We install and look after machines in stone workshops, and I want us to build our own bridge saw for granite and marble slabs. We'd make about 60 a year, set them up at the customer's place and service them there for years. Wearing parts therefore have to be adjusted or changed on site with hand tools. It's a mid-priced machine: solid, nothing fancy.

The stone is what it is: slabs of 3,200 x 2,000 x 30 mm at 520 kg, and now and then a block of that size, 180 thick and 3,100 kg, which a crane lays on flat. Slabs come in nearly upright, so the saw has to take them at 75 degrees or steeper and lay them down itself. It must cut along and across, anywhere on the slab, without anyone shifting the stone, and changing direction may take 15 seconds. A full-length cut should be straight within 1 mm. Customers stock 600 mm diamond blades with a 50 mm bore, and they expect 18.5 kW at the blade. There's slurry everywhere, all day.

A typical bay is 7.5 m wide and 8.5 m long, with 3.8 m clear height. It has 380 V three-phase at 50 A, and water. The customer's builder does the groundwork and any concrete before we arrive. Our own delivery has to go on one lorry, 7 tonnes at most. We're machine builders with a good iron foundry nearby, but our mill takes nothing longer than 1.3 m. Longer pieces we can only drill, or buy in ready cut or ground.

**Design reasoning**

## What the stone asks for

- **Depth.** A 600 blade has a radius of 300. To cut 180 deep and 5 into the table, nothing beside the blade may hang more than 115 below the spindle.
- **Tipping.** A 520 kg slab, centred 0.855 m behind the hinge once it rests on its pegs, and about 960 kg of frames (estimate) at 0.8 m need (520 x 0.855 + 960 x 0.8) x 9.81 = 11.9 kN m.
- **Cutting.** 18.5 kW at 1,470 rpm is 120 N m, or 400 N at the rim. Weight and friction load the slides far more than the cut does.
- **Straightness.** 1 mm over 3.2 m, from a shop that can't machine that length.

## Layout

| Choice | Taken | Rejected, and why |
|---|---|---|
| Support | Beam on two concrete walls 1,200 high | A gantry on floor rails: its rails lie in the slurry, and its legs rock |
| Cutting across | Table turns 90 degrees | A turning head: one more joint between beam and blade, and the bridge would have to cut too |
| Blade drive | Blade on the shaft of a flat motor, 112 from axis to underside | A standard 18.5 kW motor has its axis about 180 up, which leaves 120 of depth |
| Bridge drive | One motor and a cross shaft | Two motors: the beam's squareness would hang on electronics |
| Long ways | Short ground rails in putty | Planed castings: no machine for them |

Each wall weighs 0.26 x 6.85 x 1.2 x 2,400 = 5.1 t, none of which travels on our lorry. The front stays open for loading.

The turned table reaches 1,600 to the front and back. The bridge travels 4,100, which takes the blade from 10 past the front edge to 890 past the back one, out of the crane's way. The front end switch's cam starts 30 later than the back one's, so it trips 10 before the buffers, with the blade over the table's edge; a cam like the back one would trip at 40 and leave the last 30 uncut. The carriage travels 3,600. The table's corners sweep a radius of 1,887, well inside the walls at 2,740.

## Straight ways without a long machine

Tracks and beam are cast, annealed and only drilled. Each of the four ways is a row of five hardened, ground vee rails, 1,070 long. They are lined up to a straightedge in 4 mm of epoxy putty and screwed down once it has set. Racks and keeper strips are bedded the same way.

The right skid is guided by its vee. The left one rides on the crest and floats 2.8 each way, because two vees 5,670 apart on separate walls would bind.

Under an 1,160 kg carriage and head (estimate) the beam sags about 0.5 mm at mid-span, taking I as 8.1 x 10^8 mm4 and ignoring its windows. The 5 mm that the blade runs into the wood absorbs this.

The track's rails lie in oil baths under fixed sheets. The saddle passes over the sheet and its skid under it, so no bellows lie in the slurry there. The beam's ways, higher up, have bellows under a hood.

## Bridge and carriage drives

Both worm reducers bear 200 N m. On pinions of 36 radius that is 5.5 kN.

- **Bridge:** 3,600 kg x 9.81 x 0.06 = 2.1 kN of friction on flat ways; the vee's 45-degree flanks on the right raise it to about 2.6 kN. A spring brake holds it.
- **Carriage:** about 2 kN of friction (estimate) plus 0.4 kN from the cut.

The far pinion is driven through 4,880 of shaft. At 47 N m a 50 shaft twists by 0.17 mm at the rack; a 35 shaft would give 0.7.

## Lifting the blade

Four 70 mm columns run in bronze bushes in a cast housing. At 1,271 long they are within our machines' reach, and they need no scraping, as a dovetail would. A play of 0.05 over a bush spacing of 346 becomes about 0.17 at the rim, 1,000 lower.

Between housing and tie plate only 390 is left at the bottom of the stroke, and a 400-stroke cylinder is 605 long when closed. So two 50-bore cylinders stand beside the columns and push on a top arm. At 5 MPa they give 2 x 1,963 x 5 = 19.6 kN against a 570 kg head (estimate). The price is a side load on the bushes: about 5.6 x 287 / 346 = 4.6 kN at each level, 0.2 MPa on four of 70 x 80.

Their pump gives 9.4 l/min, which lifts the blade at 40 mm/s and out of a block, 185 up, in 4.6 s. With 4.7 l/min that would take 9.3 s.

## Tipping and turning

Two 100-bore cylinders at 6 MPa push with 94 kN. Their lever is 178 at the start, where the load is greatest: 16.8 kN m against 11.9. Past roughly 70 degrees the table goes over centre, so each cylinder carries a double counterbalance valve.

Four removable pegs hold the slab's lower edge. Shared evenly, each takes 1.3 kN at 95 above the tube: 82 MPa in its 25 shank. A crooked edge may rest on two, which makes 164; S235 yields at 225 in bar this thick.

The tipped frame's front comes within 37 of the floor. Two safety mats, 14 thick, lie under it. They reach 350 beyond the pegs' tips, more than a boot's length, and a foot on them stops the table's pump. ISO 13855 asks for 1,200 plus the way walked while the table stops, so they must grow before release.

One 50-bore cylinder turns the top on taper roller bearings, with rollers under a ring against tipping. The crank moves 283, and 4 and 2.6 l/min make that about 8.3 s each way, not counting the end cushions. With 2.6 and 1.6 l/min it would be 13 s, too long for a block.

## Pieces at 60 machines a year

| Pieces | Material | Process and what it asks |
|---|---|---|
| Tracks, beam, saddles, slide, apron, column housing | cast iron | sand cast; draft, cored rooms, small machined seats (none on tracks and beam) |
| Way rails, racks, strips, shafts | steel C45 | cut from bar; running faces ground, teeth cut |
| Columns | hardened shaft steel | ground and chromed |
| Column bushes, front keepers | phosphor bronze | turned; milled |
| Table frames | S235, S355 | sawn tube, welded; seats machined in loose plates |
| Cradle, tie plate; lift post and hook | S235; S355 | plate, milled |
| Covers, hood, cabinet shell | steel DC01 | laser cut and bent |
| Guard shell | aluminium A356 | sand cast |
| Slats | spruce | sawn; screws sunk 42 |

Motors, reducers, cylinders, valves, bearings, bellows and electrics are bought. At this volume patterns pay, and press tools don't.

## Cables, water and interlocks

Power and water reach the beam through one cable chain and the carriage through a second. The saw cable and the hose hang free to the head. The table's power pack stands on the dry side of a wall.

The saw is to cut only with water flowing, for which the model has no flow switch yet, and the table down and at a stop. The blade starts and runs only while all four pegs are in their holder on the wall, where each has a switch; a look at the holder is too easily forgotten. The table must tip only unturned, or its end strikes the floor, with the bridge parked and the head up, and only while a button is held and nobody stands on the mats.

## Assembly and service

Walls, tracks and rails come first, then skids and their covers, the table, the beam with its saddles, the cross shaft, the carriage, the head, the cabinet and, last, the floor mats. The couplings are tightened once the beam stands square.

On site, jack screws take up the front keepers, a laminated brass shim sets the rear one, and wipers and slats unscrew. The shim is peeled by layers of 0.05; a solid one would have to be ground. Skid and saddle are reamed as a pair, as are slide and apron, and apron and housing. A spare must therefore be reamed with its mate.

## Check against the brief

| Target | Verdict |
|---|---|
| Take a 520 kg slab at 75 degrees | Reaches 85; cylinders have 1.4 times the moment needed; welds and pegs to be load tested |
| Carry 3,100 kg flat | To be tested |
| Cut 180 deep | Met with a new blade, 3 to spare if the slats lie level; missed with worn segments, 173 at most |
| Cut anywhere, both ways | Met by the sums: at the turned table's front edge the end switch trips 40 - 30 = 10 before the buffers, with the blade over the edge; stopping in those 10 is to be tested |
| Change direction in 15 s | To be tested. Slab: 1 s to lift the blade clear at 40 mm/s and 8.3 s to turn, 9.3 s. Block: 4.6 + 8.3 = 12.9 s, which leaves 2.1 for the end cushions; they must be tested at that speed |
| Straight within 1 mm | To be tested |
| 18.5 kW, 600 blade, bore 50 | Blade and bore met; power met at 1,470 rpm, 46 m/s at the rim, for marble. Granite wants about 30 m/s, 955 rpm, where 120 N m give 12 kW: missed, and needs a motor of 185 N m |
| 7.5 x 8.5 m, 3.8 m high | Met: 6.4 x 7.3 m, 3.38 m with the head up |
| 50 A | Not shown: 36 + 3.7 + 5 and about 0.5 for the controls, 45 A while cutting, but harmonics add to what the saw's inverter draws. Its input current, with a mains choke if need be, has to be worked out |
| 7 t on the lorry | About 6 t, estimated; to be weighed |
| Mill limit 1.3 m | Met: the longest piece that we mill is 1,200; the racks and the slotted dog bar come in ready cut |
| Slurry, all day | To be tested |
| Service with hand tools | Met for front keepers, the rear keeper's shim, wipers and slats; missed for the glued liners and pressed bushes |
| Mid-priced | Not costed; to be priced before release |

Weak spots, which stay open:

- The head can't cut mitres; the brief asks for none.
- On a full-length block, full depth needs 1,877 of travel each way to start clear of the stone, and the end switches leave about 1,770. The blade has to plunge at the ends. The buyer must be asked whether it may; if not, the carriage needs 107 more each way.
- The feed rack lies open, and needs a cover against the slurry.
- Against its pegs a full slab lies 55 to the back and overhangs the slats there, which must be made that much longer.

To be done next. The model that follows has neither of these yet, and both hold up its release:

1. Worn blades need a motor only 290 - 185 = 105 deep below its axis. If none is sold, will the buyer accept nearly new blades for blocks?
2. The liners must sit on screwed carriers, for which room has to be found in the vees, and the bushes must slip in and be held by screws; the play at the rim has to be worked out again.

design.py (build123d, millimetres) builds the pieces and their assembly, and ends with product, the parts list, where each made piece names the folder of its shop programs. Part 1 of 6:

FILE: design.py
import math
from functools import cache

from build123d import *


# Bridge saw for stone slabs. x runs along the beam, y along the walls; the origin is on the floor under the table's centre.
RIGHT, LEFT, BACK, FRONT, UP, DOWN = (1, 0, 0), (-1, 0, 0), (0, 1, 0), (0, -1, 0), (0, 0, 1), (0, 0, -1)
SIDES = (1, -1)
CORNERS = ((1, 1), (-1, 1), (-1, -1), (1, -1))
CUT = Mode.SUBTRACT
DRAFT = 1  # degrees, on sand castings
LEAN = math.tan(math.radians(DRAFT))
CLEAR = {4: 4.5, 5: 5.5, 6: 6.6, 8: 9, 10: 11, 12: 13.5, 16: 17.5, 20: 22}  # clearance holes
SINK = {6: (11, 7), 8: (15, 9), 10: (18, 11), 12: (20, 13), 16: (26, 17)}  # counterbores: diameter, depth
CIRCLIP = {25: (1.2, 23.9, 1.3), 30: (1.5, 28.6, 1.6), 35: (1.5, 33, 1.6), 40: (1.75, 37.5, 1.85)}  # DIN 471: ring, groove, its width
SENSOR_D, SENSOR_L, SENSOR_NUT = 18, 60, (24, 4)  # proximity switches, M18 x 1
SENSOR_GAP, STOP_GAP = 2, 30  # a switch stands back from the tip of its stop bolt, which stands out so far
CLINCH = {5: (6.4, 0.9, 8.7, 2), 6: (8.7, 0.9, 11, 4)}  # self-clinching nuts: shank and body
RIVET_NUT = (11, 16, 1.5, 19, 8)  # M8: hole, head, its height, length under it, length of the thread
LEAD_IN = 0.8  # the chamfer at the mouth of a seat
TOOLING = 8.5  # holes for the screws that hold a casting on the mill
DOWEL = 12  # the dowels that locate skids, apron, housing and saw motor
APRON_DOWEL_DEEP, HOUSING_DOWEL_DEEP = 28, 24  # their blind holes

BRIDGE_RANGE, FEED_RANGE, LIFT_RANGE = (-2450, 1650), (-1800, 1800), (-105, 290)
TILT_RANGE, TURN_RANGE = (0, 85), (0, 90)

# Walls and tracks
WALL_X, WALL_Y, WALL_H = (2740, 3000), (-1420, 5430), 1200
TRACK_X, TRACK_Y = 2835, 1500
TRACK_L, TRACK_W, TRACK_H = 5800, 190, 235
TRACK_FOOT, TRACK_HEAD, TRACK_WEB, TRACK_END = 26, 24, 16, 20  # wall thicknesses
TRACK_TOP = WALL_H + TRACK_H
RIB_PITCH, RIB_T, RIB_RECESS = 580, 16, 15
ANCHOR_X, ANCHOR_L, ANCHOR_DEEP, ANCHOR_HOLE = 48, 250, 195, 24  # one row, 143 and 117 from the wall's faces
ANCHORS = [(ANCHOR_X, (k - 4.5) * RIB_PITCH) for k in range(10)]
JACK_X, JACK_PAD = (70, -35), (60, 10)  # levelling screws on each side of the way, and the pads let into the wall under them
JACKS = [(JACK_X[k % 2], y + 100) for k, (_, y) in enumerate(ANCHORS)]
EDGE_Z = TRACK_H - TRACK_HEAD / 2  # racks and tray are screwed to the edges of the track's head
LIFTING_HOLE = (40, 162, 24)  # x, z, diameter
TRIP_X, TRIP_PAD, TRIP_LATE = 78, (30, 80, 12), 30  # cast cams for the end switches; the front one starts so much later
STATION, STATION_Y, STATION_Z = (440, 140, 70), -2630, 105  # the table's control station, in the first bay
STATION_SCREWS = (-230, 230)
STATION_LEAD = (-2360, 150, 25)  # y, z and thread of its gland
DUCT_Y, DUCT_Z = 2700, -80  # the builder's covered duct under the floor, for the table's hoses and leads

# No machine of the shop planes a track or the beam. Each way is a row of hardened and ground rails, as long as the mill takes, which are lined up to a straightedge
# in a bed of epoxy putty and screwed tight once this has set; racks and saddles are bedded alike. The beds take up the castings' bow and length
BED, END_BED = 4, 6
RAIL_L, RAIL_COUNT, RAIL_GAP, RAIL_SCREWS, RAIL_TAP = 1070, 5, 0.2, [320 * (k - 1.5) for k in range(4)], 19
WAY_L, RAILS = RAIL_COUNT * RAIL_L, [RAIL_L * (k - RAIL_COUNT // 2) for k in range(RAIL_COUNT)]
WAY_SCREWS, STRIP_SCREWS = [rail + x for rail in RAILS for x in RAIL_SCREWS], [470 * (k - 5.5) for k in range(12)]

# Vee ways: a 90 degree ridge on the fixed piece, a groove in the slider
RIDGE_HALF, RIDGE_LAND, RIDGE_H = 27.5, 6.5, 24
APEX = RIDGE_HALF + RIDGE_LAND
RIDE, OIL_FILM = 7, 0.04
LINER, LINER_PITCH, LINER_AT = (290, 22, 2), 300, 19.5  # PTFE slideway strips; the gaps between them lead the oil across the way
GROOVE_APEX = APEX + (OIL_FILM + LINER[2]) * math.sqrt(2)
GROOVE_HALF, GROOVE_H = 13, RIDGE_H + OIL_FILM + LINER[2]
WIPER, WIPER_PLATE_T = (80, 40, 6), 2
WIPER_SCREWS = [(side * 29, 36) for side in SIDES]

# A track's way lies in an oil bath, filled 12 deep: the felt wipers dip into it and wet the rail
BATH, BATH_WALL, BATH_FLOOR, BATH_LIP = (94, 5370, 30), 14, 20, (11, 4)  # the lip on its outer side keeps drips out
DRAIN = (37, 1450)

# A fixed sheet covers each bath from the wet side. The saddle passes over it and its skid under it, so nothing folds; sizes count from the track's top
WAY_COVER_X, WAY_COVER_Z, WAY_COVER_GAP = (-90, -50, 56), 30, 4  # edge of its foot, web and free edge; its underside; the room that is left round it
WAY_COVER_SCREWS = [(-68, 560 * k) for k in (-1, 0, 1)]

# Bellows over the beam's ways
BEAM_BELLOWS = (198, 2, 78, 94)  # half width, lower edge, top, folds
FOLD, CLOTH_T, CUFF, END_FRAME = 25, 1, 12, (10, 20, 3)  # the end frame's legs, bar and thickness
TAB, TAB_SCREWS, TAB_SCREW_AT = (160, 26), (-70, 70), 14  # a tab at each end

# Racks and pinions
MODULE, PRESSURE, BACKLASH = 3, 20, 0.15
PITCH = math.pi * MODULE
RACK_TEETH, RACK_W, RACK_H = 200, 30, 40
RACK_L = RACK_TEETH * PITCH
RACK_BACK = RACK_H - MODULE  # from the pitch line
RACK_HOLE = RACK_BACK - TRACK_HEAD / 2
RACK_SCREWS = [400 * k for k in range(-2, 3)]
TRACK_RACKS = (-RACK_L, 0, RACK_L)
PINION_TEETH, PINION_W, PINION_BORE, PINION_HUB = 24, 24, 30, (46, 14)
PINION_R = MODULE * PINION_TEETH / 2
PINION_PRESS = 0.017  # a side, H6/r5: the seat carries the reversing torque, and the key only backs it
COVER_T, COVER_LEGS = 2.5, (32, 52)

# Stops and buffers: blocks on the beam, and the dark ends of the tracks
STOP, STOP_SCREWS = (190, 70, 50), (-30, 30)
BUFFER, BUFFER_X, BUFFER_Z = 30, 65, 26
END_STOP, END_BUFFER_Z = (TRACK_W, 220, 40), 22
END_STOP_SCREWS, END_STOP_SINK = [(45 * a, 60 * b) for a, b in CORNERS], 28

# Beam: its sizes count from the middle of its top face
BEAM_Y, BEAM_TOP = 1900, 1780
BEAM_L, BEAM_H, BEAM_HALF = 5380, 400, 200
FLANGE_Y, FLANGE_T = (-240, 230), 30
BEAM_WALL, BEAM_END, DIAPHRAGM_T, DIAPHRAGM_PITCH = 18, 40, 16, 860
BEAM_WINDOW = (500, 200)  # under each bay
BEAM_WAYS = (-140, 140)
STRIP_Y, FRONT_STRIP, REAR_STRIP = -192.5, (59.5, 19.5), (22, 11.5)  # the keepers' rails: width and thickness
STRIP_SINK = 19  # countersinks that leave the screws' heads 0.5 under the front strip's face
STRIP_POSITION = 1  # the zone that their screws' holes lie in: one bushed template of full length drills both strips and both rows in the beam
COARSE_HOLE = 10  # ISO 273 coarse for M8, in the long rows of the strips and the dog bar
BEAM_DECK, END_BED_W = 190, 380  # half the width of the top face, beyond which the flanges lie a bed lower
BEAM_BOLTS = [(y, z) for y in (-140, 0, 140) for z in (-90, -235)]
BEAM_DOWELS = [(side * 70, -162) for side in SIDES]
DOG_BAR, DOG_BAR_DROP = (4800, 15, 100), 145
DOG_BAR_SCREWS, DOG_SCREW_Z, DOG_SLOT_Z = [600 * k + 300 for k in range(-4, 4)], -15, 25
DOG, DOG_X = (60, 40, 20), 2270
HOOD_L, HOOD_HALF, HOOD_Z, HOOD_T = BEAM_L / 3, 175, (90, 235), 3
HOOD_SCREW_IN, HOOD_SCREW_Y = 30, 70
BRACKET_W, BRACKET_LEG, BRACKET_T = 200, 60, 6
BRACKET_FOOT_X = BEAM_L / 2 - 2 * BRACKET_LEG + 25

# Saddles: their sizes count from the track's top, over the ridge; +x is outward
SADDLE_L, SADDLE_X, SADDLE_TOP = 1200, (BEAM_L / 2 - TRACK_X, TRACK_W / 2), 315
SADDLE_WALL, SADDLE_ROOM = 30, (60, 295)
SADDLE_POCKETS = ((-575, -222), (-200, 200), (222, 575))
SADDLE_RISE = BEAM_TOP - TRACK_TOP
PAD_Y, PAD_Z = (270, 370), (105, 205)  # tapped holes for the drive plate behind the beam, and for the arm before it
SADDLE_FOOT, SADDLE_SKIRT = WAY_COVER_Z - WAY_COVER_GAP, 22  # its outer edge stands on the skid; its inner wall hangs beside the cover
TUNNEL_X, TUNNEL_Z = (SADDLE_X[0] + SADDLE_WALL, WAY_COVER_X[2] + WAY_COVER_GAP), WAY_COVER_Z + COVER_T + WAY_COVER_GAP
SKID_X, SKID_ARM = (-40, 100), 18  # its keel rides in the bath, and its arm reaches out under the cover's free edge
# The 25 kN that a saddle carries at most pry each of its skid's eight M12 bolts with 10 kN, a quarter of the preload
SKID_BOLTS, SKID_DOWELS = ([(80, side * y) for side in SIDES for y in places] for places in ((170, 255, 400, 455), (330,)))
SKID_ACCESS = 20  # holes for the driver in the saddle's top
SKID_RELIEF = (125, 8, 12)  # length, depth and corner radius under each end of its arm, where the cam runs in
SKID_LINERS = [LINER_PITCH * (k - 1.5) for k in range(4)]
SADDLE_SENSORS, SADDLE_SENSOR_Z = (-545, 545), TRIP_PAD[2] + 3
CABINET_SCREWS = [(x, y) for x in (-50, 40) for y in (-70, 440)]
TRACK_RUN = (BRIDGE_RANGE[1] - BRIDGE_RANGE[0] + SADDLE_L) / 2 + BUFFER  # from a track's middle to its end stops
TRACK_STOP_Y, WAY_COVER_L = TRACK_RUN + END_STOP[1] / 2, TRACK_RUN / 2
WAY_COVERS = [WAY_COVER_L * (k - 1.5) for k in range(4)]
ARM, ARM_START, ARM_Z = (860, 30, 80), -230, PAD_Z[1]
ARM_TAPS, LASER_D = (-18, 18), 25

# Bridge drive
SHAFT_Y, SHAFT_Z = 300, TRACK_TOP - RACK_BACK - PINION_R
SHAFT_D, COLLAR, SHAFT_ENDS = 35, (42, 20.5), (-28, 267)  # along the pinion shaft from the teeth's inner face
PINION_KEY, WHEEL_KEY = (8, 7, 36, 4, -5), (10, 8, 50, 5, 178)  # DIN 6885: width, height, length, depth, place
KEY_RISE = 3.3
CROSS_D, CROSS_PLAY = 50, 0.04  # the cross shaft is ground so far under the bearing's bore
COUPLING, COUPLING_GAP, COUPLING_SLIT = (90, 100), 6, 2  # diameter and length; the gap between the shafts' ends takes up their lengths
COUPLING_SCREWS, COUPLING_SEAT = [(side * 34, z) for side in SIDES for z in (-37, -14, 14, 37)], 14
PINION_X = TRACK_X - (TRACK_W + RACK_W + PINION_W) / 2
DRIVE_PLATE, DRIVE_PLATE_T = ((-75, 110), (-75, 318)), 25
DRIVE_BOLTS = [(y - SHAFT_Y, TRACK_TOP + z - SHAFT_Z) for y in PAD_Y for z in PAD_Z]
SHAFT_BUSH, HINGE_BUSH, BUSH_L, BUSH_WALL = (35, 47), (40, 53), 26, 2  # bore, flange
HANGER_X, HANGER_T, HANGER_BOLTS, HANGER_ARM = 90, 50, (70, 150), 40
PILLOW_H, PILLOW_BOLTS, PILLOW_FOOT = 57.2, 159, (206, 60, 21)
WORM_OFFSET, WORM_Z, WORM_NOSE = 75, 111, 135  # worm reducer, size 75
WHEEL_Z, CASE_R, CASE_FLANGE, CASE_FLANGE_T = (55, 167), 85, 130, 12
CASE_BOLTS = [(52 * a, 52 * b) for a, b in CORNERS]
MOTOR_BOLTS, MOTOR_D, MOTOR_SHAFT = 115, 174, 24  # IEC 90 B14
MOTOR_90L, MOTOR_90S = 283, 258
BRAKE, BRAKE_BOLTS, BRAKE_SEAT = (128, 48.4), 112, 95

# Cable trays and chains
TRAY_L, TRAY_W, TRAY_WALLS, TRAY_T = BEAM_L / 4, 150, (100, 45), 2.5
TRAY_PITCH, TRAY_SCREW_Z, TRAY_CLIP = TRAY_L / 3, 88, TRAY_L / 2 - 100
TRAY_SCREWS = [k * TRAY_PITCH for k in (-1, 0, 1)]
TRACK_TRAYS, HOOD_TRAYS, HOOD_TRAY_Z = (-TRAY_CLIP, -TRAY_CLIP - TRAY_L), [TRAY_L * (k - 1.5) for k in range(4)], 129
CHAIN_W, CHAIN_H, CHAIN_PITCH, CHAIN_WALL = 110, 70, 91, 10
CLIP_L, CLIP_LEG, CLIP_WEB, CHAIN_TAIL = 50, 12, 8, 35
CLIP_SCREWS = [side * (CHAIN_W + CLIP_LEG) / 2 for side in SIDES]
FEED_LOOP, FEED_CHAIN_END = (-1675, 190), -560  # centre and radius of the loop; the moving end
BRIDGE_LOOP, BRIDGE_CHAIN_END = (395, 150), 1740

# Cabinet and operator's panel
CABINET, CABINET_Y, CABINET_T, FLOOR_T, CABINET_LIP = (280, 900, 810), 330, 2, 6, 30
CHAIN_X = TRACK_W / 2 + TRAY_W / 2
GLANDS = {32: [(x, 400) for x in (-95, -30, 35, 100)], 25: [*((50 * k, 325) for k in range(-2, 3)), (-65, 362), (70, 362)], 16: [(25, 362)]}
DOOR, DOOR_Z, DOOR_RIM = (892, 790, 14), 407, 10  # a folded pan, which shuts on a rim round the opening
DOOR_SEAL, DOOR_SQUEEZE, EAVES = (16, 6), 1.8, 25
DOOR_X = CABINET[0] / 2 + DOOR_RIM + DOOR_SEAL[1] - DOOR_SQUEEZE
DOOR_HINGES, HINGE_LEAF, HINGE_SCREWS, HINGE_SCREW_IN = (62, 605), (70, 44, 3), (-11, 11), 55
DOOR_LOCKS, LOCK_CAM, LOCK_SQUARE = [(-385, z) for z in (230, 610)], (48, 19, 4), 8
FAN, FAN_X, FAN_Z, FAN_HOLES, INLET_Z, FILTER_T = (120, 25), (-63, 63), 700, 105, 150, 10
FAN_SCREWS = [(a * FAN_HOLES / 2, b * FAN_HOLES / 2) for a, b in CORNERS]
BOARD_Y, BOARD_Z, BOARD_STAND, BOARD_T = 380, (40, 770), 25, 3  # the mounting plate
DEVICES = {  # width, height, depth, place on the mounting plate
    "Spindle inverter": (210, 340, 200, [(-255, 500)]),
    "Braking resistor": (70, 180, 40, [(-195, 160)]),
    "Axis inverter": (90, 150, 140, [(-70, 610), (50, 610)]),
    "Power supply": (159, 97, 30, [(250, 700)]),
    "Controller": (150, 90, 80, [(250, 560)]),
    "Safety relay": (45, 100, 110, [(125, 490)]),
    "Mat relay": (23, 100, 110, [(350, 558)]),
    "Contactor": (55, 85, 90, [(-60, 410), (10, 410)]),
    "Lift starter": (45, 110, 90, [(285, 410)]),
    "Table starter": (45, 110, 90, [(340, 410)]),
    "Breaker": (75, 130, 70, [(-300, 130)]),
    "Branch breaker": (54, 90, 70, [(132, 670), (215, 420)]),
    "Terminal row": (260, 50, 45, [(40, 290)]),
}
BOARD_EARTH, DOOR_EARTH = (-125, 240), (330, 250)  # studs M5
EAR, ISOLATOR = 16, DEVICES["Breaker"][3][0]
PANEL, PANEL_X, PANEL_Z, PANEL_T, PANEL_LIP = (410, 380, 147), 2725, 1780, 2, 22
PANEL_FRONT_T = 3
PANEL_SCREWS = [(x, side * 178) for x in (-170, 0, 170) for side in SIDES]
SCREEN, SCREEN_AT = (235, 165), (-75, 80)
SCREEN_SCREWS = [(108 * a, 73 * b) for a, b in CORNERS]
PANEL_STOP, PANEL_BUTTONS = (-150, -75), [(x, y) for x in (-80, -30, 20) for y in (-55, -115)]
PANEL_GLANDS = {25: (-100, -140), 16: (-145, -140)}
DOUBLER, DOUBLER_Y = (390, 330, 6), -15  # the doubler stiffens the box on its arm

# Carriage: the slide counts from the beam's top, the apron from the middle of its top front edge
SLIDE_L, SLIDE_Y, SLIDE_Z = 900, (-343, 280), (39, 75)
RAIL_Y, LIP_Y, SLIDE_WINDOW = 190, 235, (370, 170)
FEED_X, FEED_Y, BOSS_TOP = -355, FLANGE_Y[0] + MODULE - PINION_R, 120
FEED_SHOULDER = 27
FEED_RACKS = [FEED_X + side * RACK_L / 2 for side in SIDES]
BEAM_STOP_X = FEED_RANGE[1] + SLIDE_L / 2 + BUFFER + STOP[1] / 2
KEEPER_PLAY, KEEPER, KEEPER_Y = 0.1, (70, 20), 243
KEEPER_BOLTS, KEEPER_BOLT_Y = [200 * k for k in range(-2, 3)], 258
SLIDE_LINERS, KEEPER_LINER_Y, KEEPER_SHIM_W = [LINER_PITCH * k for k in (-1, 0, 1)], 219, 40
LIP_Z = -FLANGE_T - BED - REAR_STRIP[1] - KEEPER_PLAY
KEEPER_TOP = LIP_Z - LINER[2]
KEEPER_NIPPLES, SHOE_NIPPLES = [(side * LINER_PITCH / 2, KEEPER_LINER_Y) for side in SIDES], (42, 65)
OIL_HOLES = [(-330, y) for y in BEAM_WAYS]
SLIDE_TOOLING = [(x * a, y * b) for x, y in ((420, 50), (220, 213)) for a, b in CORNERS]
APRON, APRON_Y, APRON_WALL = (1020, 95, 514), -345, 22
APRON_TOP = BEAM_TOP + SLIDE_Z[0]
APRON_BOLTS, APRON_DOWELS, APRON_BOLT_Y = (-240, -80, 80, 240, 400), (-200, 200), 48
APRON_POCKETS = [((-180, 180), (-492, -40)), *(((side * 200, side * 360), (-492, -40)) for side in SIDES),
                 *(((side * 380, side * 490), z) for side in SIDES for z in ((-492, -427), (-387, -209), (-169, -40)))]
SHOE_X, SHOE_SCREWS, SHOE_SCREW_Z, SHOE = 420, (-26, 26), 32, (80, 75, 35, 58)  # front keepers: length, reach, foot, height
SHOE_WIPER, SHOE_WIPER_SCREWS = 27, [(43, 46), (62, -16)]  # the width of its felt's legs
FEED_SENSOR_X, FEED_SENSOR_Z, FEED_SENSOR_OUT = 470, 1630, 14
PUMP_X, PUMP_Z, PUMP_SCREWS = -400, 1680, (-48, 48)
JUNCTION, JUNCTION_X, JUNCTION_Z = (250, 100, 150), 497, 2018
JUNCTION_FOOT, JUNCTION_TOP, JUNCTION_BOLTS, JUNCTION_SCREWS = (237, 440), 2060, (280, 360), (-90, 70)
JUNCTION_Y, JUNCTION_BOLT_Y = -338, -260
HEAD_LOOP_X, HEAD_LOOP_Z, HEAD_LOOP_BOW = -50, 2200, 2290  # the leads from the junction box hang in a loop behind the head
SWAG_X, SWAG_Y = -260, 1620  # the saw motor's cable and the water hose hang free from beside the chain plate to behind the tie plate, high over the hood

# Lift
LIFT_Y, COLUMN_D, COLUMN_SEAT, COLUMN_LEAD = 1355, 70, 5, (0.4, 1.5)
COLUMN_PLAY, CHROME = 0.05, 0.02  # the play is what is left over the chrome, which is so thick a side
COLUMNS = [(110 * a, 120 * b) for a, b in CORNERS]
HOUSING_HALF, HOUSING_FRONT, HOUSING_Z = 168, -178, (1544, 1990)
HOUSING_H, HOUSING_BACK = HOUSING_Z[1] - HOUSING_Z[0], BEAM_Y + APRON_Y - LIFT_Y
HOUSING_ROOM, HOUSING_ROOF, CORED_BORE = (152, 64, 54, 163), 30, 76  # a cross between the four guides
HOUSING_TOOLING = [(side * 40, v) for side in SIDES for v in (-140, -90, 90, 140)]  # through the roof, and through front and back
GUIDE_BUSH, GUIDE_SEAL = (85, 80), 10
BUSH_PRESS, BUSH_CLOSES = 0.04, 0.035  # a side: the bore is turned larger by the most that it closes in its seat
BUSH_GROOVE, BUSH_HOLE, GUIDE_NIPPLE_Y = (8, 1.5), 5, 105  # a grease groove outside and inside, and a nipple to each bush
HOUSING_BOLT_X = 145
HOUSING_BOLTS, HOUSING_DOWELS = ([(side * HOUSING_BOLT_X, z) for side in SIDES for z in levels] for levels in ((1580, 1660, 1740), (1620,)))
DEPTH_WIRE_Y, DEPTH_BOX = 140, (56, 56, 80)  # the draw-wire encoder that reads the blade's height
DEPTH_SCREWS = [(x, y) for x, y in HOUSING_TOOLING if y == DEPTH_WIRE_Y]
CRADLE_STOP, CRADLE_SENSOR, TIE_STOP, TIE_SENSOR = (0, 176), (50, 175), (102, 0), (138, 0)
CRADLE_LEAD = (145, -205, 32)  # x, y and diameter of the hole for the saw motor's cable
CRADLE_Z, CRADLE_Y = (1195, 1224), (-350, 195)
TIE_Z, TIE_Y, TIE_WING = (2485, 2510), (-225, 180), (465, -100)
PLATE_T, CYLINDER_X, CYLINDER_Y = 50, -287, 41
POST_PIN_Z, HOOK_PIN_Z = 2318, 3030
POST_FOOT, POST_BOLTS, POST_STOP = 60, (-120, -40, 40), (85, 150)
POST_X, HORN_X, HORN_TOP = (-325, -250), (-390, -330), 2460
HOOK_FOOT, HOOK_NECK, HOOK_ARM, HOOK_Z, HOOK_BOLTS = (-90, 80), (-15, 55), (-380, 75), (2830, 3004, 3090), (-60, -5, 50)
CHAIN_ARM_END, CHAIN_ARM_WALL, CHAIN_PLATE = 2085, 4, (280, 185, 66)
PACK_X, PACK_Y, PACK_BOLTS = 310, 40, [(110 * a, 90 * b) for a, b in CORNERS]
LIFT_CYLINDER, TURN_CYLINDER, TILT_CYLINDER = (50, 400), (50, 300), (100, 500)  # bore, stroke
CYLINDERS = {  # by bore: rod, dead length, tube, pin, eye's width, neck, base, piston, gland, port
    50: (30, 205, 60, 25, 30, 29, 22, 40, 73, 16.7),
    100: (56, 300, 115, 40, 45, 44, 45, 80, 75, 21),
}
VALVE_X, VALVE_W, VALVE_H, VALVE_PORTS = (-20, 85), 40, 30, (36, 66)  # the holding valve on a cylinder's rear port

# Head
BLADE_Y, BLADE_Z, BLADE_D, BLADE_BORE, BLADE_T, BLADE_CUT = 840, 995, 600, 50, 3.6, 4.6
BLADE_FLANGE, SPINDLE_KEY, SPINDLE_NUT = (180, 24), (14, 3.8), (42, 65, 24)
SAW_MOTOR_Y, SAW_MOTOR_L, SAW_MOTOR_HALF = 890, 630, 112
SAW_FEET_Y, SAW_FOOT_HALF = (-305, 0), 150  # the motor swings on a dowel in its front foot until the blade runs true to the feed
SAW_MOTOR_BOLTS = [(side * 120, y) for side in SIDES for y in SAW_FEET_Y]
JACK_PLATE, JACK_PLATE_SCREWS, JACK_DROP = (70, 60, 12), (-22, 22), 18  # a jack screw on each side of its rear foot
GUARD = [(-440, -40), (395, -40), (395, 120), (200, 405), (-200, 405), (-440, 80)]  # about the spindle
GUARD_T, GUARD_DEEP, GUARD_HUB, GUARD_HUB_RISE = 6, 94, 160, 32
GUARD_RIBS, GUARD_RIB = (20, 90, 160), (300, 26, 22)
GUARD_BOLTS = [(75 * a, 75 * b) for a, b in CORNERS]
GUARD_POSTS, POST_D = [(-375, 75), (150, 360), (345, 75)], 20
FLAP_X, FLAP_Z, FLAP_W, FLAP_T = (-418, -362), (-265, 25), 80, 4
FLAP_SCREWS, FLAP_SLIT = [(-380, z) for z in (-22, 10)], (12, 110)  # the slit straddles the blade when thick stone folds the flap in
MANIFOLD, MANIFOLD_X, MANIFOLD_Z = (45, 84, 80), 422.5, -55
MANIFOLD_SCREWS, NOZZLE_Y = [(side * 12, 46) for side in SIDES], 22
SHROUD_HALF, SHROUD_Y, SHROUD_BEVEL, SHROUD_TOP, SHROUD_T = 180, (950, 1230), 50, 2610, 2
CRADLE_SCREWS, TIE_SCREWS = (1060, 1190), (1150, 1205)
NAME_PLATE, NAME_PLATE_Z = (200, 130, 1), 1907
PIPE_X, PIPE_Y, PIPE_Z, PIPE_D, PIPE_WALL = 205, 1100, (1330, 2250), 18, 1.5
PIPE_CLAMPS, PIPE_CLAMP, PIPE_CLAMP_SCREWS = (1664, 2149), (50, 50, 40), (-17, 17)
G3_8, G1_2, G3_4 = 16.7, 21, 26.441  # pipe threads
PIPE_PITCH = {G3_8: 1.337, G1_2: 1.814, G3_4: 1.814}

# Table base
BASE_X, BASE_Y, BASE_TUBE, CROSS_TUBE, BASE_WALL = 650, (-880, 720), (180, 100), (100, 100), 6
FOOT, FOOT_Y, FOOT_HOLE, GUSSET_Y, GUSSET_T = (250, 160, 15), (-800, 640), 778, 55, 10
BASE_Z = FOOT[2] + BASE_TUBE[1] / 2
BASE_TOP = FOOT[2] + BASE_TUBE[1]
BASE_CROSSES, CAP_T = (-830, 450), 5
HINGE_Y, HINGE_Z, HINGE_BLOCK, LUG_T, HINGE_GAP = -800, 220, 160, 20, 111
SHIM_PACK = (40, 50, 3)  # shim rings, shared out between a fork's two sides as the weldments need
TILT_X, TILT_FOOT, TILT_EYE, EYE_GAP = 450, (345, 75), (-435, 300), 52  # the tilt cylinders' pins: their stroke ends at 85 degrees
SEATS, SEAT_D, SEAT_BASE, SEAT_CONE = [(side * BASE_X, y) for side in SIDES for y in (-480, 640)], 80, 15, (26, 15, 20)
SENSOR_ANGLE, SENSOR_BRACKET_L, DOWN_SENSOR_Y = (50, 50, 5), 40, 650
MAT, MAT_Y = (1800, 750, 14), -890  # safety mats on the floor before the base, and their back edge

# Middle frame
FRAME_TUBE, FRAME_WALL, FRAME_HALF, FRAME_INNER_X = (100, 120), 8, 700, 200
FRAME_TOP = HINGE_Z + FRAME_TUBE[1] / 2
HUB_PLATE, HUB_D, HUB_Z, HUB_FLANGE, HUB_BOLTS = (500, 400, 20), 200, (155, 345), (256, 15), 228
SPOT_FACE, SPOT_ROOM = 2, 6  # the seats of hub and centre shaft are milled before their plates are stitched on, so deep and so much wider than their flanges
PLATE_TOOLING = [(90 * a, 170 * b) for a, b in CORNERS]
BEARING = (90, 160, 32.5, 30, 26)  # 30218: bore, outside, width, cone, cup
CUP_PRESS, CONE_PRESS, CONE_PLAY = 0.02, 0.012, 0.015  # a side, for seats N7, m5 and g6
CUP_SEATS, HUB_SEAL, HUB_CAP_T, HUB_CAP_BOLTS, LOCK_NUT = (215, 298.5), (140, 12), 6, 180, (120, 16)
ROLLER_D, ROLLER_TREAD, ROLLER_STUD, ROLLER_COLLAR = 80, (-38.5, -3.5), (30, 59.5), (35, 29, 1.5)  # NUKRE80; the collar: diameter, length, eccentricity
ROLLER_LUG_R, ROLLER_LUG_T = 643, 30
TURN_CRANK, TURN_START, TURN_PIN_X, STUD = 200, 45, 655, (50, 37)
STRIKER, STRIKER_AT, STOP_LUG, STOP_BOLT_Z, STOP_SENSOR_Z = (50, 105), (-640, -500), (60, 120, 25), 50, 98

# Top frame and slats
TABLE, TOP_TUBE, TOP_WALL, TOP_Z = (3200, 2000), (80, 120), 5, 470
TOP_UNDER, TOP_INNER_Y, TIE_X = TOP_Z - TOP_TUBE[1] / 2, 320, 640
RING, RING_T, CENTRE_PLATE, CENTRE_BOLTS, SPIGOT = (600, 700), 24.5, (500, 720, 25), 160, (60, 10)
ROLLER_Z = TOP_UNDER - RING_T - ROLLER_D / 2 - 0.05
SLAT, SLAT_PITCH, SLAT_COUNT, SLAT_SINK = (170, 80), 202, 16, (18, 42)
SLATS = [(k - (SLAT_COUNT - 1) / 2) * SLAT_PITCH for k in range(SLAT_COUNT)]
SLAT_BOLT_Y = (TABLE[1] - TOP_TUBE[0]) / 2
PEG_D, PEG_SHANK, PEG_H, PEG_FLAT = 30, 25, 160, 2  # for tipping they go into the gaps between the slats
PEG_HOLES = [side * k * SLAT_PITCH for side in SIDES for k in (1, 2, 4, 6)]
PEG_HANDLE, PEG_CATCH = (10, 70, PEG_H - 12), (5, 16, -TOP_TUBE[1] - 4)  # cross pins: diameter, length, height
PEG_CATCH_TIP, PEG_NOTCH = 17, (8, 14.5)  # diameter and place of the notch that lets the catch through
HOLDER_L, HOLDER_Y, HOLDER_Z, HOLDER_PITCH = 380, -700, 800, 90  # while the table lies flat the pegs stand on the dry side of the right wall
HOLDER_PEGS, HOLDER_BOLTS, HOLDER_ACCESS = [HOLDER_PITCH * (k - 1.5) for k in range(4)], (-HOLDER_PITCH, HOLDER_PITCH), 22
SHELF, SHELF_Y, SHELF_Z, SHELF_LEG = (380, 300, 10), 3100, 500, 170  # on the dry side of the right wall
SHELF_PACK_X, SHELF_ANCHORS = 230, [(side * 100, z) for side in SIDES for z in (-55, -140)]


# Features

def at(point, way, x_way=None):
    """A place whose z axis points along way."""
    return Plane(point, x_dir=x_way or (BACK if abs(way[0]) == 1 else RIGHT), z_dir=way).location


def span(size, middle=0):
    return middle - size / 2, middle + size / 2


def ring_of(d, count, start=0):
    return [(d / 2 * math.cos(a), d / 2 * math.sin(a)) for a in (math.radians(start + 360 * k / count) for k in range(count))]


def brick(x, y, z, r=0):
    """A box over three spans, with all edges rounded to r."""
    box = Pos(min(x), min(y), min(z)) * Solid.make_box(*(abs(b - a) for a, b in (x, y, z)))
    return box.fillet(r, box.edges()) if r else box


def block(x, y, z, mode=Mode.ADD, r=0):
    add(brick(x, y, z, r), mode=mode)


def rounds(points, way, d, length, mode=Mode.ADD):
    with Locations(*[at(point, way) for point in points]):
        Cylinder(d / 2, length, align=(Align.CENTER, Align.CENTER, Align.MIN), mode=mode)


def holes(points, way, d, depth):
    rounds(points, way, d, depth, CUT)


def stepped_holes(points, way, d, depth, slope):
    """Each ends in a cone that rises at slope degrees to the axis: 59 for a drill's point, 45 for a countersink."""
    holes(points, way, d, depth)
    with Locations(*[at(point, way) * Pos(0, 0, depth) for point in points]):
        Cone(d / 2, 0, d / 2 / math.tan(math.radians(slope)), align=(Align.CENTER, Align.CENTER, Align.MIN), mode=CUT)


def lead_ins(points, way, d):
    with Locations(*[at(point, way) for point in points]):
        Cone(d / 2 + LEAD_IN, d / 2 - 1, LEAD_IN + 1, align=(Align.CENTER, Align.CENTER, Align.MIN), mode=CUT)


def sunk_holes(points, way, thread, depth):
    holes(points, way, CLEAR[thread], depth)
    holes(points, way, *SINK[thread])


def outline(plane, points):
    """A sketch through (u, v) or (u, v, corner radius)."""
    with BuildSketch() as flat:
        Polygon(*[p[:2] for p in points], align=None)
        for u, v, r in (p for p in points if len(p) == 3):
            fillet(flat.vertices().sort_by_distance((u, v, 0))[0], r)
    return plane * flat.sketch


def prism(plane, points, length, mode=Mode.ADD, taper=0):
    extrude(outline(plane, points), length, taper=taper, mode=mode)


def turned(points, mode=Mode.ADD):
    """A profile of (radius, z) revolved about z."""
    revolve(outline(Plane.XZ, points), Axis.Z, mode=mode)


def rectangle(u, v, r=0):
    return [(a, b, r) if r else (a, b) for a, b in ((min(u), min(v)), (max(u), min(v)), (max(u), max(v)), (min(u), max(v)))]


def mirrored(half, middle=0):
    return [(middle + u, *rest) for u, *rest in half] + [(middle - u, *rest) for u, *rest in reversed(half)]


def band(line, t, r=None):
    """The section of a sheet t thick along a middle line, bent to an inside radius r (one thickness as a rule)."""
    ways = [(Vector(*b) - Vector(*a)).normalized() for a, b in zip(line, line[1:])]
    faces = {1: [], -1: []}
    for point, before, after in zip(line, [ways[0], *ways], [*ways, ways[-1]]):
        turn, across = before.cross(after).Z, Vector(0, 0, 1).cross(before + after) / (1 + before.dot(after))
        for side in SIDES:
            corner = Vector(*point) + across * (side * t / 2)
            faces[side].append((corner.X, corner.Y, (r or t) + t * (turn * side < 0))[:3 if abs(turn) > 1e-9 else 2])
    return faces[-1] + faces[1][::-1]


def tube(length, size, wall):
    """Rectangular hollow section along x."""
    w, h = size
    prism(Plane.YZ.offset(-length / 2), rectangle(span(w), span(h), 2 * wall), length)
    prism(Plane.YZ.offset(-length / 2), rectangle(span(w - 2 * wall), span(h - 2 * wall), wall), length, CUT)


def hexagon(across, z, height, mode=Mode.ADD):
    prism(Plane.XY.offset(z), ring_of(across / math.cos(math.pi / 6), 6), height, mode)


def groove(middle=0):
    return mirrored([(GROOVE_APEX, 0), (GROOVE_HALF, GROOVE_APEX - GROOVE_HALF), (GROOVE_HALF, GROOVE_H)], middle)


def circlip_groove(d, z, way=1):
    """The groove that begins at z and runs on along way."""
    _, floor, width = CIRCLIP[d]
    turned(rectangle((floor / 2, d / 2 + 1), (z, z + way * width)), CUT)


def key_place(key, d):
    """The floor of a key's seat on the +x side of a shaft d thick."""
    *_, depth, place = key
    return at((d / 2 - depth, 0, place), RIGHT, UP)


def key_seat(key, d):
    width, height, length, *_ = key
    with BuildSketch(Plane(key_place(key, d))) as slot:
        SlotOverall(length, width)
    extrude(slot.sketch, height, mode=CUT)


# Tracks

def track_casting():
    half, web, (wide, long, deep), (lip, rise) = TRACK_W / 2, TRACK_WEB / 2, BATH, BATH_LIP
    room, inside = (TRACK_FOOT, TRACK_H - TRACK_HEAD), TRACK_L / 2 - TRACK_END
    with BuildPart() as track:
        block(span(TRACK_W), span(TRACK_L), (0, TRACK_H))
        block((-half, BED - half), (-inside, inside), (room[0], TRACK_H), CUT)
        for side, late in zip(SIDES, (0, TRIP_LATE)):
            middle = side * ((BRIDGE_RANGE[1] - BRIDGE_RANGE[0]) / 2 + SADDLE_SENSORS[1] + late / 2)
            prism(Plane.XY.offset(TRACK_H), rectangle(span(TRIP_PAD[0], TRIP_X), span(TRIP_PAD[1] - late, middle), 8), TRIP_PAD[2], taper=10)
            block((side * (half - RIB_RECESS), side * (half + 20)), (-inside, inside), room, CUT, r=8)
        fillet([edge for foot in track.faces().filter_by(Plane.XY).group_by(Axis.Z)[-2][0].inner_wires() for edge in foot.edges()], 2)
        bays = [[max(-inside, min(inside, end)) for end in span(RIB_PITCH - RIB_T, y)] for _, y in ANCHORS]  # one anchor to each
        add([brick((side * web, side * (half + 20)), bay, (room[0], TRACK_H - deep - BATH_FLOOR), r=8) for side in SIDES for bay in bays], mode=CUT)
        add([brick((side * (wide / 2 + BATH_WALL), side * (half + 20)), bay, room, r=8) for side in SIDES for bay in bays], mode=CUT)
        prism(Plane.XY.offset(TRACK_H), rectangle((wide / 2, wide / 2 + lip), span(WAY_L)), rise, taper=45)
        with BuildPart(mode=CUT) as bath:
            extrude(outline(Plane.XY.offset(TRACK_H), rectangle(span(wide), span(long), 8)), deep, DOWN, taper=2)
            fillet(bath.edges().group_by(Axis.Z)[0], 3)
    return track.part


def make_track():
    half, floor = TRACK_W / 2, TRACK_H - BATH[2]
    with BuildPart() as track:
        add(track_casting())
        holes([(x, y, 0) for x, y in ANCHORS], UP, ANCHOR_HOLE, TRACK_FOOT)
        holes([(x, y, 0) for x, y in JACKS], UP, 16, TRACK_FOOT)
        holes([(0, y, floor) for y in WAY_SCREWS], DOWN, 8, RAIL_TAP)
        holes([(*DRAIN, floor)], DOWN, 10, BATH_FLOOR)
        holes([(x, middle + y, TRACK_H) for middle in WAY_COVERS for x, y in WAY_COVER_SCREWS], DOWN, 6, 12)
        holes([(BED - half, rack + y, EDGE_Z) for rack in TRACK_RACKS for y in RACK_SCREWS], RIGHT, 10, 22)
        holes([(half, middle + y, EDGE_Z) for middle in TRACK_TRAYS for y in TRAY_SCREWS], LEFT, 6, 14)
        holes([(x, side * TRACK_STOP_Y + y, TRACK_H) for x, y in END_STOP_SCREWS for side in SIDES], DOWN, 12, TRACK_HEAD)
        holes([(-TRACK_WEB / 2, STATION_Y + y, STATION_Z) for y in STATION_SCREWS], RIGHT, 6, TRACK_WEB)
        holes([(-TRACK_WEB / 2, *STATION_LEAD[:2])], RIGHT, STATION_LEAD[2], TRACK_WEB)
        for side in SIDES:
            holes([(LIFTING_HOLE[0], side * TRACK_L / 2, LIFTING_HOLE[1])], (0, -side, 0), LIFTING_HOLE[2], TRACK_END)
    return track.part


def make_way_rail():
    """Along x, over the casting's face at z = 0. Its counterbores are filled flush with the putty, which isn't drawn there"""
    length = RAIL_L - RAIL_GAP
    with BuildPart() as rail:
        prism(Plane.YZ.offset(-length / 2), mirrored([(RIDGE_HALF, BED), (RIDGE_HALF, RIDGE_LAND), (APEX - RIDGE_H, RIDGE_H)]), length)
        sunk_holes([(x, 0, RIDGE_H) for x in RAIL_SCREWS], DOWN, 8, RIDGE_H - BED)
    return rail.part


def make_levelling_pad():
    with BuildPart() as pad:
        rounds([(0, 0, 0)], UP, *JACK_PAD)
    return pad.part


def make_rack():
    """Along x, teeth up, the pitch line at z = 0; both ends lie in the middle of a tooth."""
    flank, root = math.tan(math.radians(PRESSURE)), -1.25 * MODULE
    gap = [((PITCH / 2 + BACKLASH) / 2 + z * flank, z) for z in (root, MODULE)]
    teeth = [(middle + side * x, z) for middle in ((k + 0.5) * PITCH for k in range(-RACK_TEETH // 2, RACK_TEETH // 2))
             for side, (x, z) in ((-1, gap[1]), (-1, gap[0]), (1, gap[0]), (1, gap[1]))]
    end = RACK_L / 2 - 0.1
    with BuildPart() as rack:
        prism(Plane.XZ.offset(-RACK_W / 2), [(end, MODULE), (end, -RACK_BACK), (-end, -RACK_BACK), (-end, MODULE), *teeth], RACK_W)
        holes([(x, -RACK_W / 2, -RACK_HOLE) for x in RACK_SCREWS], BACK, CLEAR[10], RACK_W)
    return rack.part


def make_rack_cover():
    """Along y; the origin is the rack's upper inner edge."""
    t, (top, skirt) = COVER_T, COVER_LEGS
    with BuildPart() as cover:
        prism(Plane.XZ.offset(1 - RACK_L / 2), band([(-t / 2, 2 * t - skirt), (-t / 2, 1.5 * t), (top - t, 1.5 * t)], t), RACK_L - 2)
        holes([(0, y, EDGE_Z - TRACK_H) for y in RACK_SCREWS], LEFT, CLEAR[10], t)
    return cover.part


def make_way_cover():
    """Along y; the origin is on the track's top, over the rail."""
    t, (foot, web, edge), roof = COVER_T, WAY_COVER_X, WAY_COVER_Z + COVER_T / 2
    with BuildPart() as cover:
        prism(Plane.XZ.offset(-WAY_COVER_L / 2), band([(foot, t / 2), (web, t / 2), (web, roof), (edge, roof)], t), WAY_COVER_L)
        holes([(x, y, 0) for x, y in WAY_COVER_SCREWS], UP, CLEAR[6], t)
    return cover.part


def make_end_stop():
    """It shuts the end of the way cover. The buffer goes into the outer one of its two holes."""
    w, depth, h = END_STOP
    with BuildPart() as stop:
        block(span(w), span(depth), (0, h))
        holes([(x, y, h) for x, y in END_STOP_SCREWS], DOWN, CLEAR[12], h)
        stepped_holes([(x, y, h + 1) for x, y in END_STOP_SCREWS], DOWN, END_STOP_SINK, 1, 45)
        holes([(side * TRIP_X, -depth / 2, END_BUFFER_Z) for side in SIDES], BACK, 8, 22)
    return stop.part


def make_stop_block():
    w, depth, h = STOP
    with BuildPart() as stop:
        block(span(w), span(depth), (0, h))
        sunk_holes([(x, 0, h) for x in STOP_SCREWS], DOWN, 12, h)
        holes([(side * BUFFER_X, -depth / 2, BUFFER_Z) for side in SIDES], BACK, 8, 22)
    return stop.part


def make_cable_tray():
    t, (tall, low) = TRAY_T, TRAY_WALLS
    with BuildPart() as tray:
        prism(Plane.YZ.offset(1 - TRAY_L / 2), band([(t / 2, tall), (t / 2, t / 2), (TRAY_W - t / 2, t / 2), (TRAY_W - t / 2, low)], t), TRAY_L - 2)
        holes([(x, 0, TRAY_SCREW_Z) for x in TRAY_SCREWS], BACK, CLEAR[6], t)
        holes([(side * TRAY_CLIP, TRAY_W / 2 + y, 0) for side in SIDES for y in CLIP_SCREWS], UP, CLEAR[6], t)
        holes([((a + b) / 2, TRAY_W / 2, 0) for a, b in zip(TRAY_SCREWS, TRAY_SCREWS[1:])], UP, 15, t)  # drains
    return tray.part


# Bridge

CAST_HALF = BEAM_L / 2 - END_BED
REBATE = (STRIP_Y + FRONT_STRIP[1] + BED, FRONT_STRIP[0] + BED - BEAM_H)  # its inner corner; the front strip lies in it


def beam_bays():
    walls = [DIAPHRAGM_PITCH * k for k in range(-2, 3)]
    inside = CAST_HALF - BEAM_END
    return list(zip([-inside, *(x + DIAPHRAGM_T / 2 for x in walls)], [*(x - DIAPHRAGM_T / 2 for x in walls), inside]))


def beam_side(z):
    """Half the width of the drafted box at the height z."""
    return BEAM_HALF + (z + FLANGE_T) * LEAN


def beam_body():
    (front, back), (y, z), edge = FLANGE_Y, REBATE, FLANGE_T * LEAN
    with BuildPart() as beam:
        prism(Plane.YZ.offset(-CAST_HALF), [(front, -BED), (front + edge, -FLANGE_T), (-BEAM_HALF, -FLANGE_T, 5), (-beam_side(z), z), (y, z, 3), (y, -BEAM_H),
                                            (beam_side(-BEAM_H), -BEAM_H, 8), (BEAM_HALF, -FLANGE_T, 5), (back - edge, -FLANGE_T), (back, -BED),
                                            *mirrored([(BEAM_DECK + BED, -BED), (BEAM_DECK, 0)])], 2 * CAST_HALF)
    return beam.part


def beam_room(bay):
    floor, roof, (y, z) = BEAM_WALL - BEAM_H, BEAM_HALF - BEAM_WALL, (v + BEAM_WALL for v in REBATE)
    with BuildPart() as room:
        prism(Plane.YZ.offset(bay[0]), [(beam_side(floor) - BEAM_WALL, floor), (roof, -FLANGE_T), (-roof, -FLANGE_T), (BEAM_WALL - beam_side(z), z), (y, z), (y, floor)],
              bay[1] - bay[0])
        fillet(room.edges(), 8)
        prism(Plane.XY.offset(-BEAM_H - 10), rectangle(span(BEAM_WINDOW[0], sum(bay) / 2), span(BEAM_WINDOW[1]), 50), BEAM_WALL + 20)
    return room.part


DOG_BAR_PLACE = Pos(0, -BEAM_HALF, -FLANGE_T) * Rot(DRAFT, 0, 0) * Pos(0, 0, -DOG_BAR_DROP)  # it lies on the drafted face

def make_beam():
    with BuildPart() as beam:
        add(beam_body())
        add([beam_room(bay) for bay in beam_bays()], mode=CUT)
        holes([(x, y, 0) for x in WAY_SCREWS for y in BEAM_WAYS], DOWN, 8, RAIL_TAP)
        holes([(x, REBATE[0], FRONT_STRIP[0] / 2 - BEAM_H) for x in STRIP_SCREWS], BACK, 8, BEAM_WALL + 2)
        holes([(x, KEEPER_LINER_Y, -BED) for x in STRIP_SCREWS], DOWN, COARSE_HOLE, FLANGE_T - BED)
        for side in SIDES:
            holes([(side * CAST_HALF, y, z) for y, z in BEAM_BOLTS], (-side, 0, 0), 20, BEAM_END)
            holes([(side * CAST_HALF, y, z) for y, z in BEAM_DOWELS], (-side, 0, 0), 16, BEAM_END)
            holes([(side * BEAM_STOP_X, y, 0) for y in STOP_SCREWS], DOWN, 12, FLANGE_T)
            holes([(side * BRACKET_FOOT_X, y * HOOD_SCREW_Y, 0) for y in SIDES], DOWN, 10, FLANGE_T)
        holes([(rack + x, FLANGE_Y[0] + MODULE + RACK_HOLE, -BED) for rack in FEED_RACKS for x in RACK_SCREWS], DOWN, 10, FLANGE_T - BED)
        holes([(HANGER_X, y, -BEAM_H) for y in HANGER_BOLTS], UP, 12, BEAM_WALL)
        with Locations(DOG_BAR_PLACE):
            holes([(x, 0, DOG_SCREW_Z) for x in DOG_BAR_SCREWS], BACK, 8, BEAM_WALL)
    return beam.part


def make_front_strip():
    """The front keepers run on its face and under its edge; its back is z = 0."""
    w, t = FRONT_STRIP
    with BuildPart() as strip:
        block(span(WAY_L), span(w), (0, t))
        holes([(x, 0, t) for x in STRIP_SCREWS], DOWN, COARSE_HOLE, t)
        stepped_holes([(x, 0, t + 1) for x in STRIP_SCREWS], DOWN, STRIP_SINK, 1, 45)
    return strip.part


def make_rear_strip():
    """The rear keeper runs on its face; its back is z = 0."""
    w, t = REAR_STRIP
    with BuildPart() as strip:
        block(span(WAY_L), span(w), (0, t))
        holes([(x, 0, t) for x in STRIP_SCREWS], DOWN, 8, t)
    return strip.part


def tunnel_section():
    """The way cover passes through it."""
    (left, right), lean = TUNNEL_X, 2 * LEAN * TUNNEL_Z
    return [(left - lean, 0), (right + lean, 0), (right, TUNNEL_Z, 3), (left, TUNNEL_Z, 3)]


def saddle_casting():
    """Its foot stands proud until it is milled."""
    with BuildPart() as saddle:
        block(SADDLE_X, span(SADDLE_L), (SADDLE_SKIRT, SADDLE_TOP))
        prism(Plane.XZ.offset(-SADDLE_L / 2), tunnel_section(), SADDLE_L, CUT)
        for y in SADDLE_POCKETS:
            block((SADDLE_X[0] + SADDLE_WALL, SADDLE_X[1] + 20), y, SADDLE_ROOM, CUT, r=8)
    return saddle.part


def make_saddle():
    inner, (floor, roof) = SADDLE_X[0], SADDLE_ROOM
    with BuildPart() as saddle:
        add(saddle_casting())
        block((0, SADDLE_X[1]), span(SADDLE_L), (0, SADDLE_FOOT), CUT)
        holes([(inner, y, z + SADDLE_RISE) for y, z in BEAM_BOLTS], RIGHT, CLEAR[20], SADDLE_WALL)
        holes([(inner, y, z + SADDLE_RISE) for y, z in BEAM_DOWELS], RIGHT, 16, SADDLE_WALL)
        holes([(inner, side * y, z) for side in SIDES for y in PAD_Y for z in PAD_Z], RIGHT, 16, SADDLE_WALL)
        holes([(x, y, SADDLE_TOP) for x, y in CABINET_SCREWS], DOWN, 10, SADDLE_TOP - roof)
        holes([(x, y, SADDLE_TOP) for x, y in SKID_BOLTS], DOWN, SKID_ACCESS, SADDLE_TOP - roof)
        holes([(x, y, TUNNEL_Z) for x, y in CABINET_SCREWS], UP, TOOLING, floor - TUNNEL_Z)  # they also drain the pockets
        for places, d in ((SKID_BOLTS, CLEAR[12]), (SKID_DOWELS, DOWEL), ([(TRIP_X, y) for y in SADDLE_SENSORS], SENSOR_D)):
            holes([(x, y, SADDLE_FOOT) for x, y in places], UP, d, floor - SADDLE_FOOT)
        lead_ins([(x, y, SADDLE_FOOT) for x, y in SKID_DOWELS], UP, DOWEL)
    return saddle.part


SKID_TOP = SADDLE_FOOT + BATH[2]


def make_skid():
    """Along y, over the bath's floor at z = 0. The right one is lined on its flanks and guides the bridge; the left one is lined under its roof,
    rides on the ridge's crest and floats 2.8 each way"""
    length, depth, r = SKID_RELIEF
    with BuildPart() as skid:
        block(SKID_X, span(SADDLE_L), (RIDE, SKID_TOP))
        block((-SKID_X[0], SKID_X[1]), span(SADDLE_L), (0, SKID_TOP - SKID_ARM), CUT)
        prism(Plane.XZ.offset(-SADDLE_L / 2), groove(), SADDLE_L, CUT)
        for places, d in ((SKID_BOLTS, 12), (SKID_DOWELS, DOWEL), ([(TRIP_X, y) for y in SADDLE_SENSORS], CLEAR[20])):
            holes([(x, y, SKID_TOP) for x, y in places], DOWN, d, SKID_ARM)
        for side in SIDES:
            prism(Plane.XY.offset(SKID_TOP - SKID_ARM), rectangle((-SKID_X[0], SKID_X[1] + 20), (side * (SADDLE_L / 2 - length), side * SADDLE_L), r), depth, CUT)
            holes([(x, side * SADDLE_L / 2, z) for x, z in WIPER_SCREWS], (0, -side, 0), 6, 12)
    return skid.part


def wiper_blank(t, gap):
    w, h, _ = WIPER
    with BuildPart() as blank:
        prism(Plane.XY, mirrored([(w / 2, RIDE + h, 4), (w / 2, RIDE), (APEX + gap - RIDE, RIDE), (APEX - RIDGE_H, RIDGE_H + gap)]), t)
        holes([(x, y, 0) for x, y in WIPER_SCREWS], UP, CLEAR[6], t)
    return blank.part


def make_wiper():
    """Its felt is pressed onto the way."""
    return wiper_blank(WIPER[2], -1)


def make_wiper_plate():
    return wiper_blank(WIPER_PLATE_T, 3)


def make_drive_plate():
    """About the cross shaft; x runs toward the back."""
    with BuildPart() as plate:
        prism(Plane.XY, rectangle(*DRIVE_PLATE, 15), DRIVE_PLATE_T)
        holes([(0, 0, 0)], UP, SHAFT_D + 2 * BUSH_WALL, DRIVE_PLATE_T)
        for z, way in ((0, UP), (DRIVE_PLATE_T, DOWN)):
            lead_ins([(0, 0, z)], way, SHAFT_D + 2 * BUSH_WALL)
        holes([(x, y, 0) for x, y in DRIVE_BOLTS], UP, CLEAR[16], DRIVE_PLATE_T)
        holes([(x, y, 0) for x, y in CASE_BOLTS], UP, 10, DRIVE_PLATE_T)
    return plate.part


def pinion_shaft_profile(stock=0):
    (low, high), seat, body, collar = SHAFT_ENDS, PINION_BORE / 2 + PINION_PRESS + stock, SHAFT_D / 2 - 0.02, COLLAR[0] / 2
    return [(0, low), (seat - 0.5, low), (seat, low + 0.5), (seat, PINION_HUB[1]), (collar, PINION_HUB[1]), (collar, COLLAR[1]), (body, COLLAR[1]),
            (body, high - 1), (body - 1, high), (0, high)]


FEED_CLIP = BOSS_TOP - FEED_SHOULDER + WHEEL_Z[1]  # the feed shaft hangs on its wheel by this circlip


def make_pinion_shaft():
    """One shaft serves both ends of the bridge and the carriage."""
    with BuildPart() as shaft:
        turned(pinion_shaft_profile())
        circlip_groove(PINION_BORE, -PINION_W, -1)
        circlip_groove(SHAFT_D, FEED_CLIP)
        key_seat(PINION_KEY, PINION_BORE)
        key_seat(WHEEL_KEY, SHAFT_D)
    return shaft.part


PINION_L = PINION_W + PINION_HUB[1]
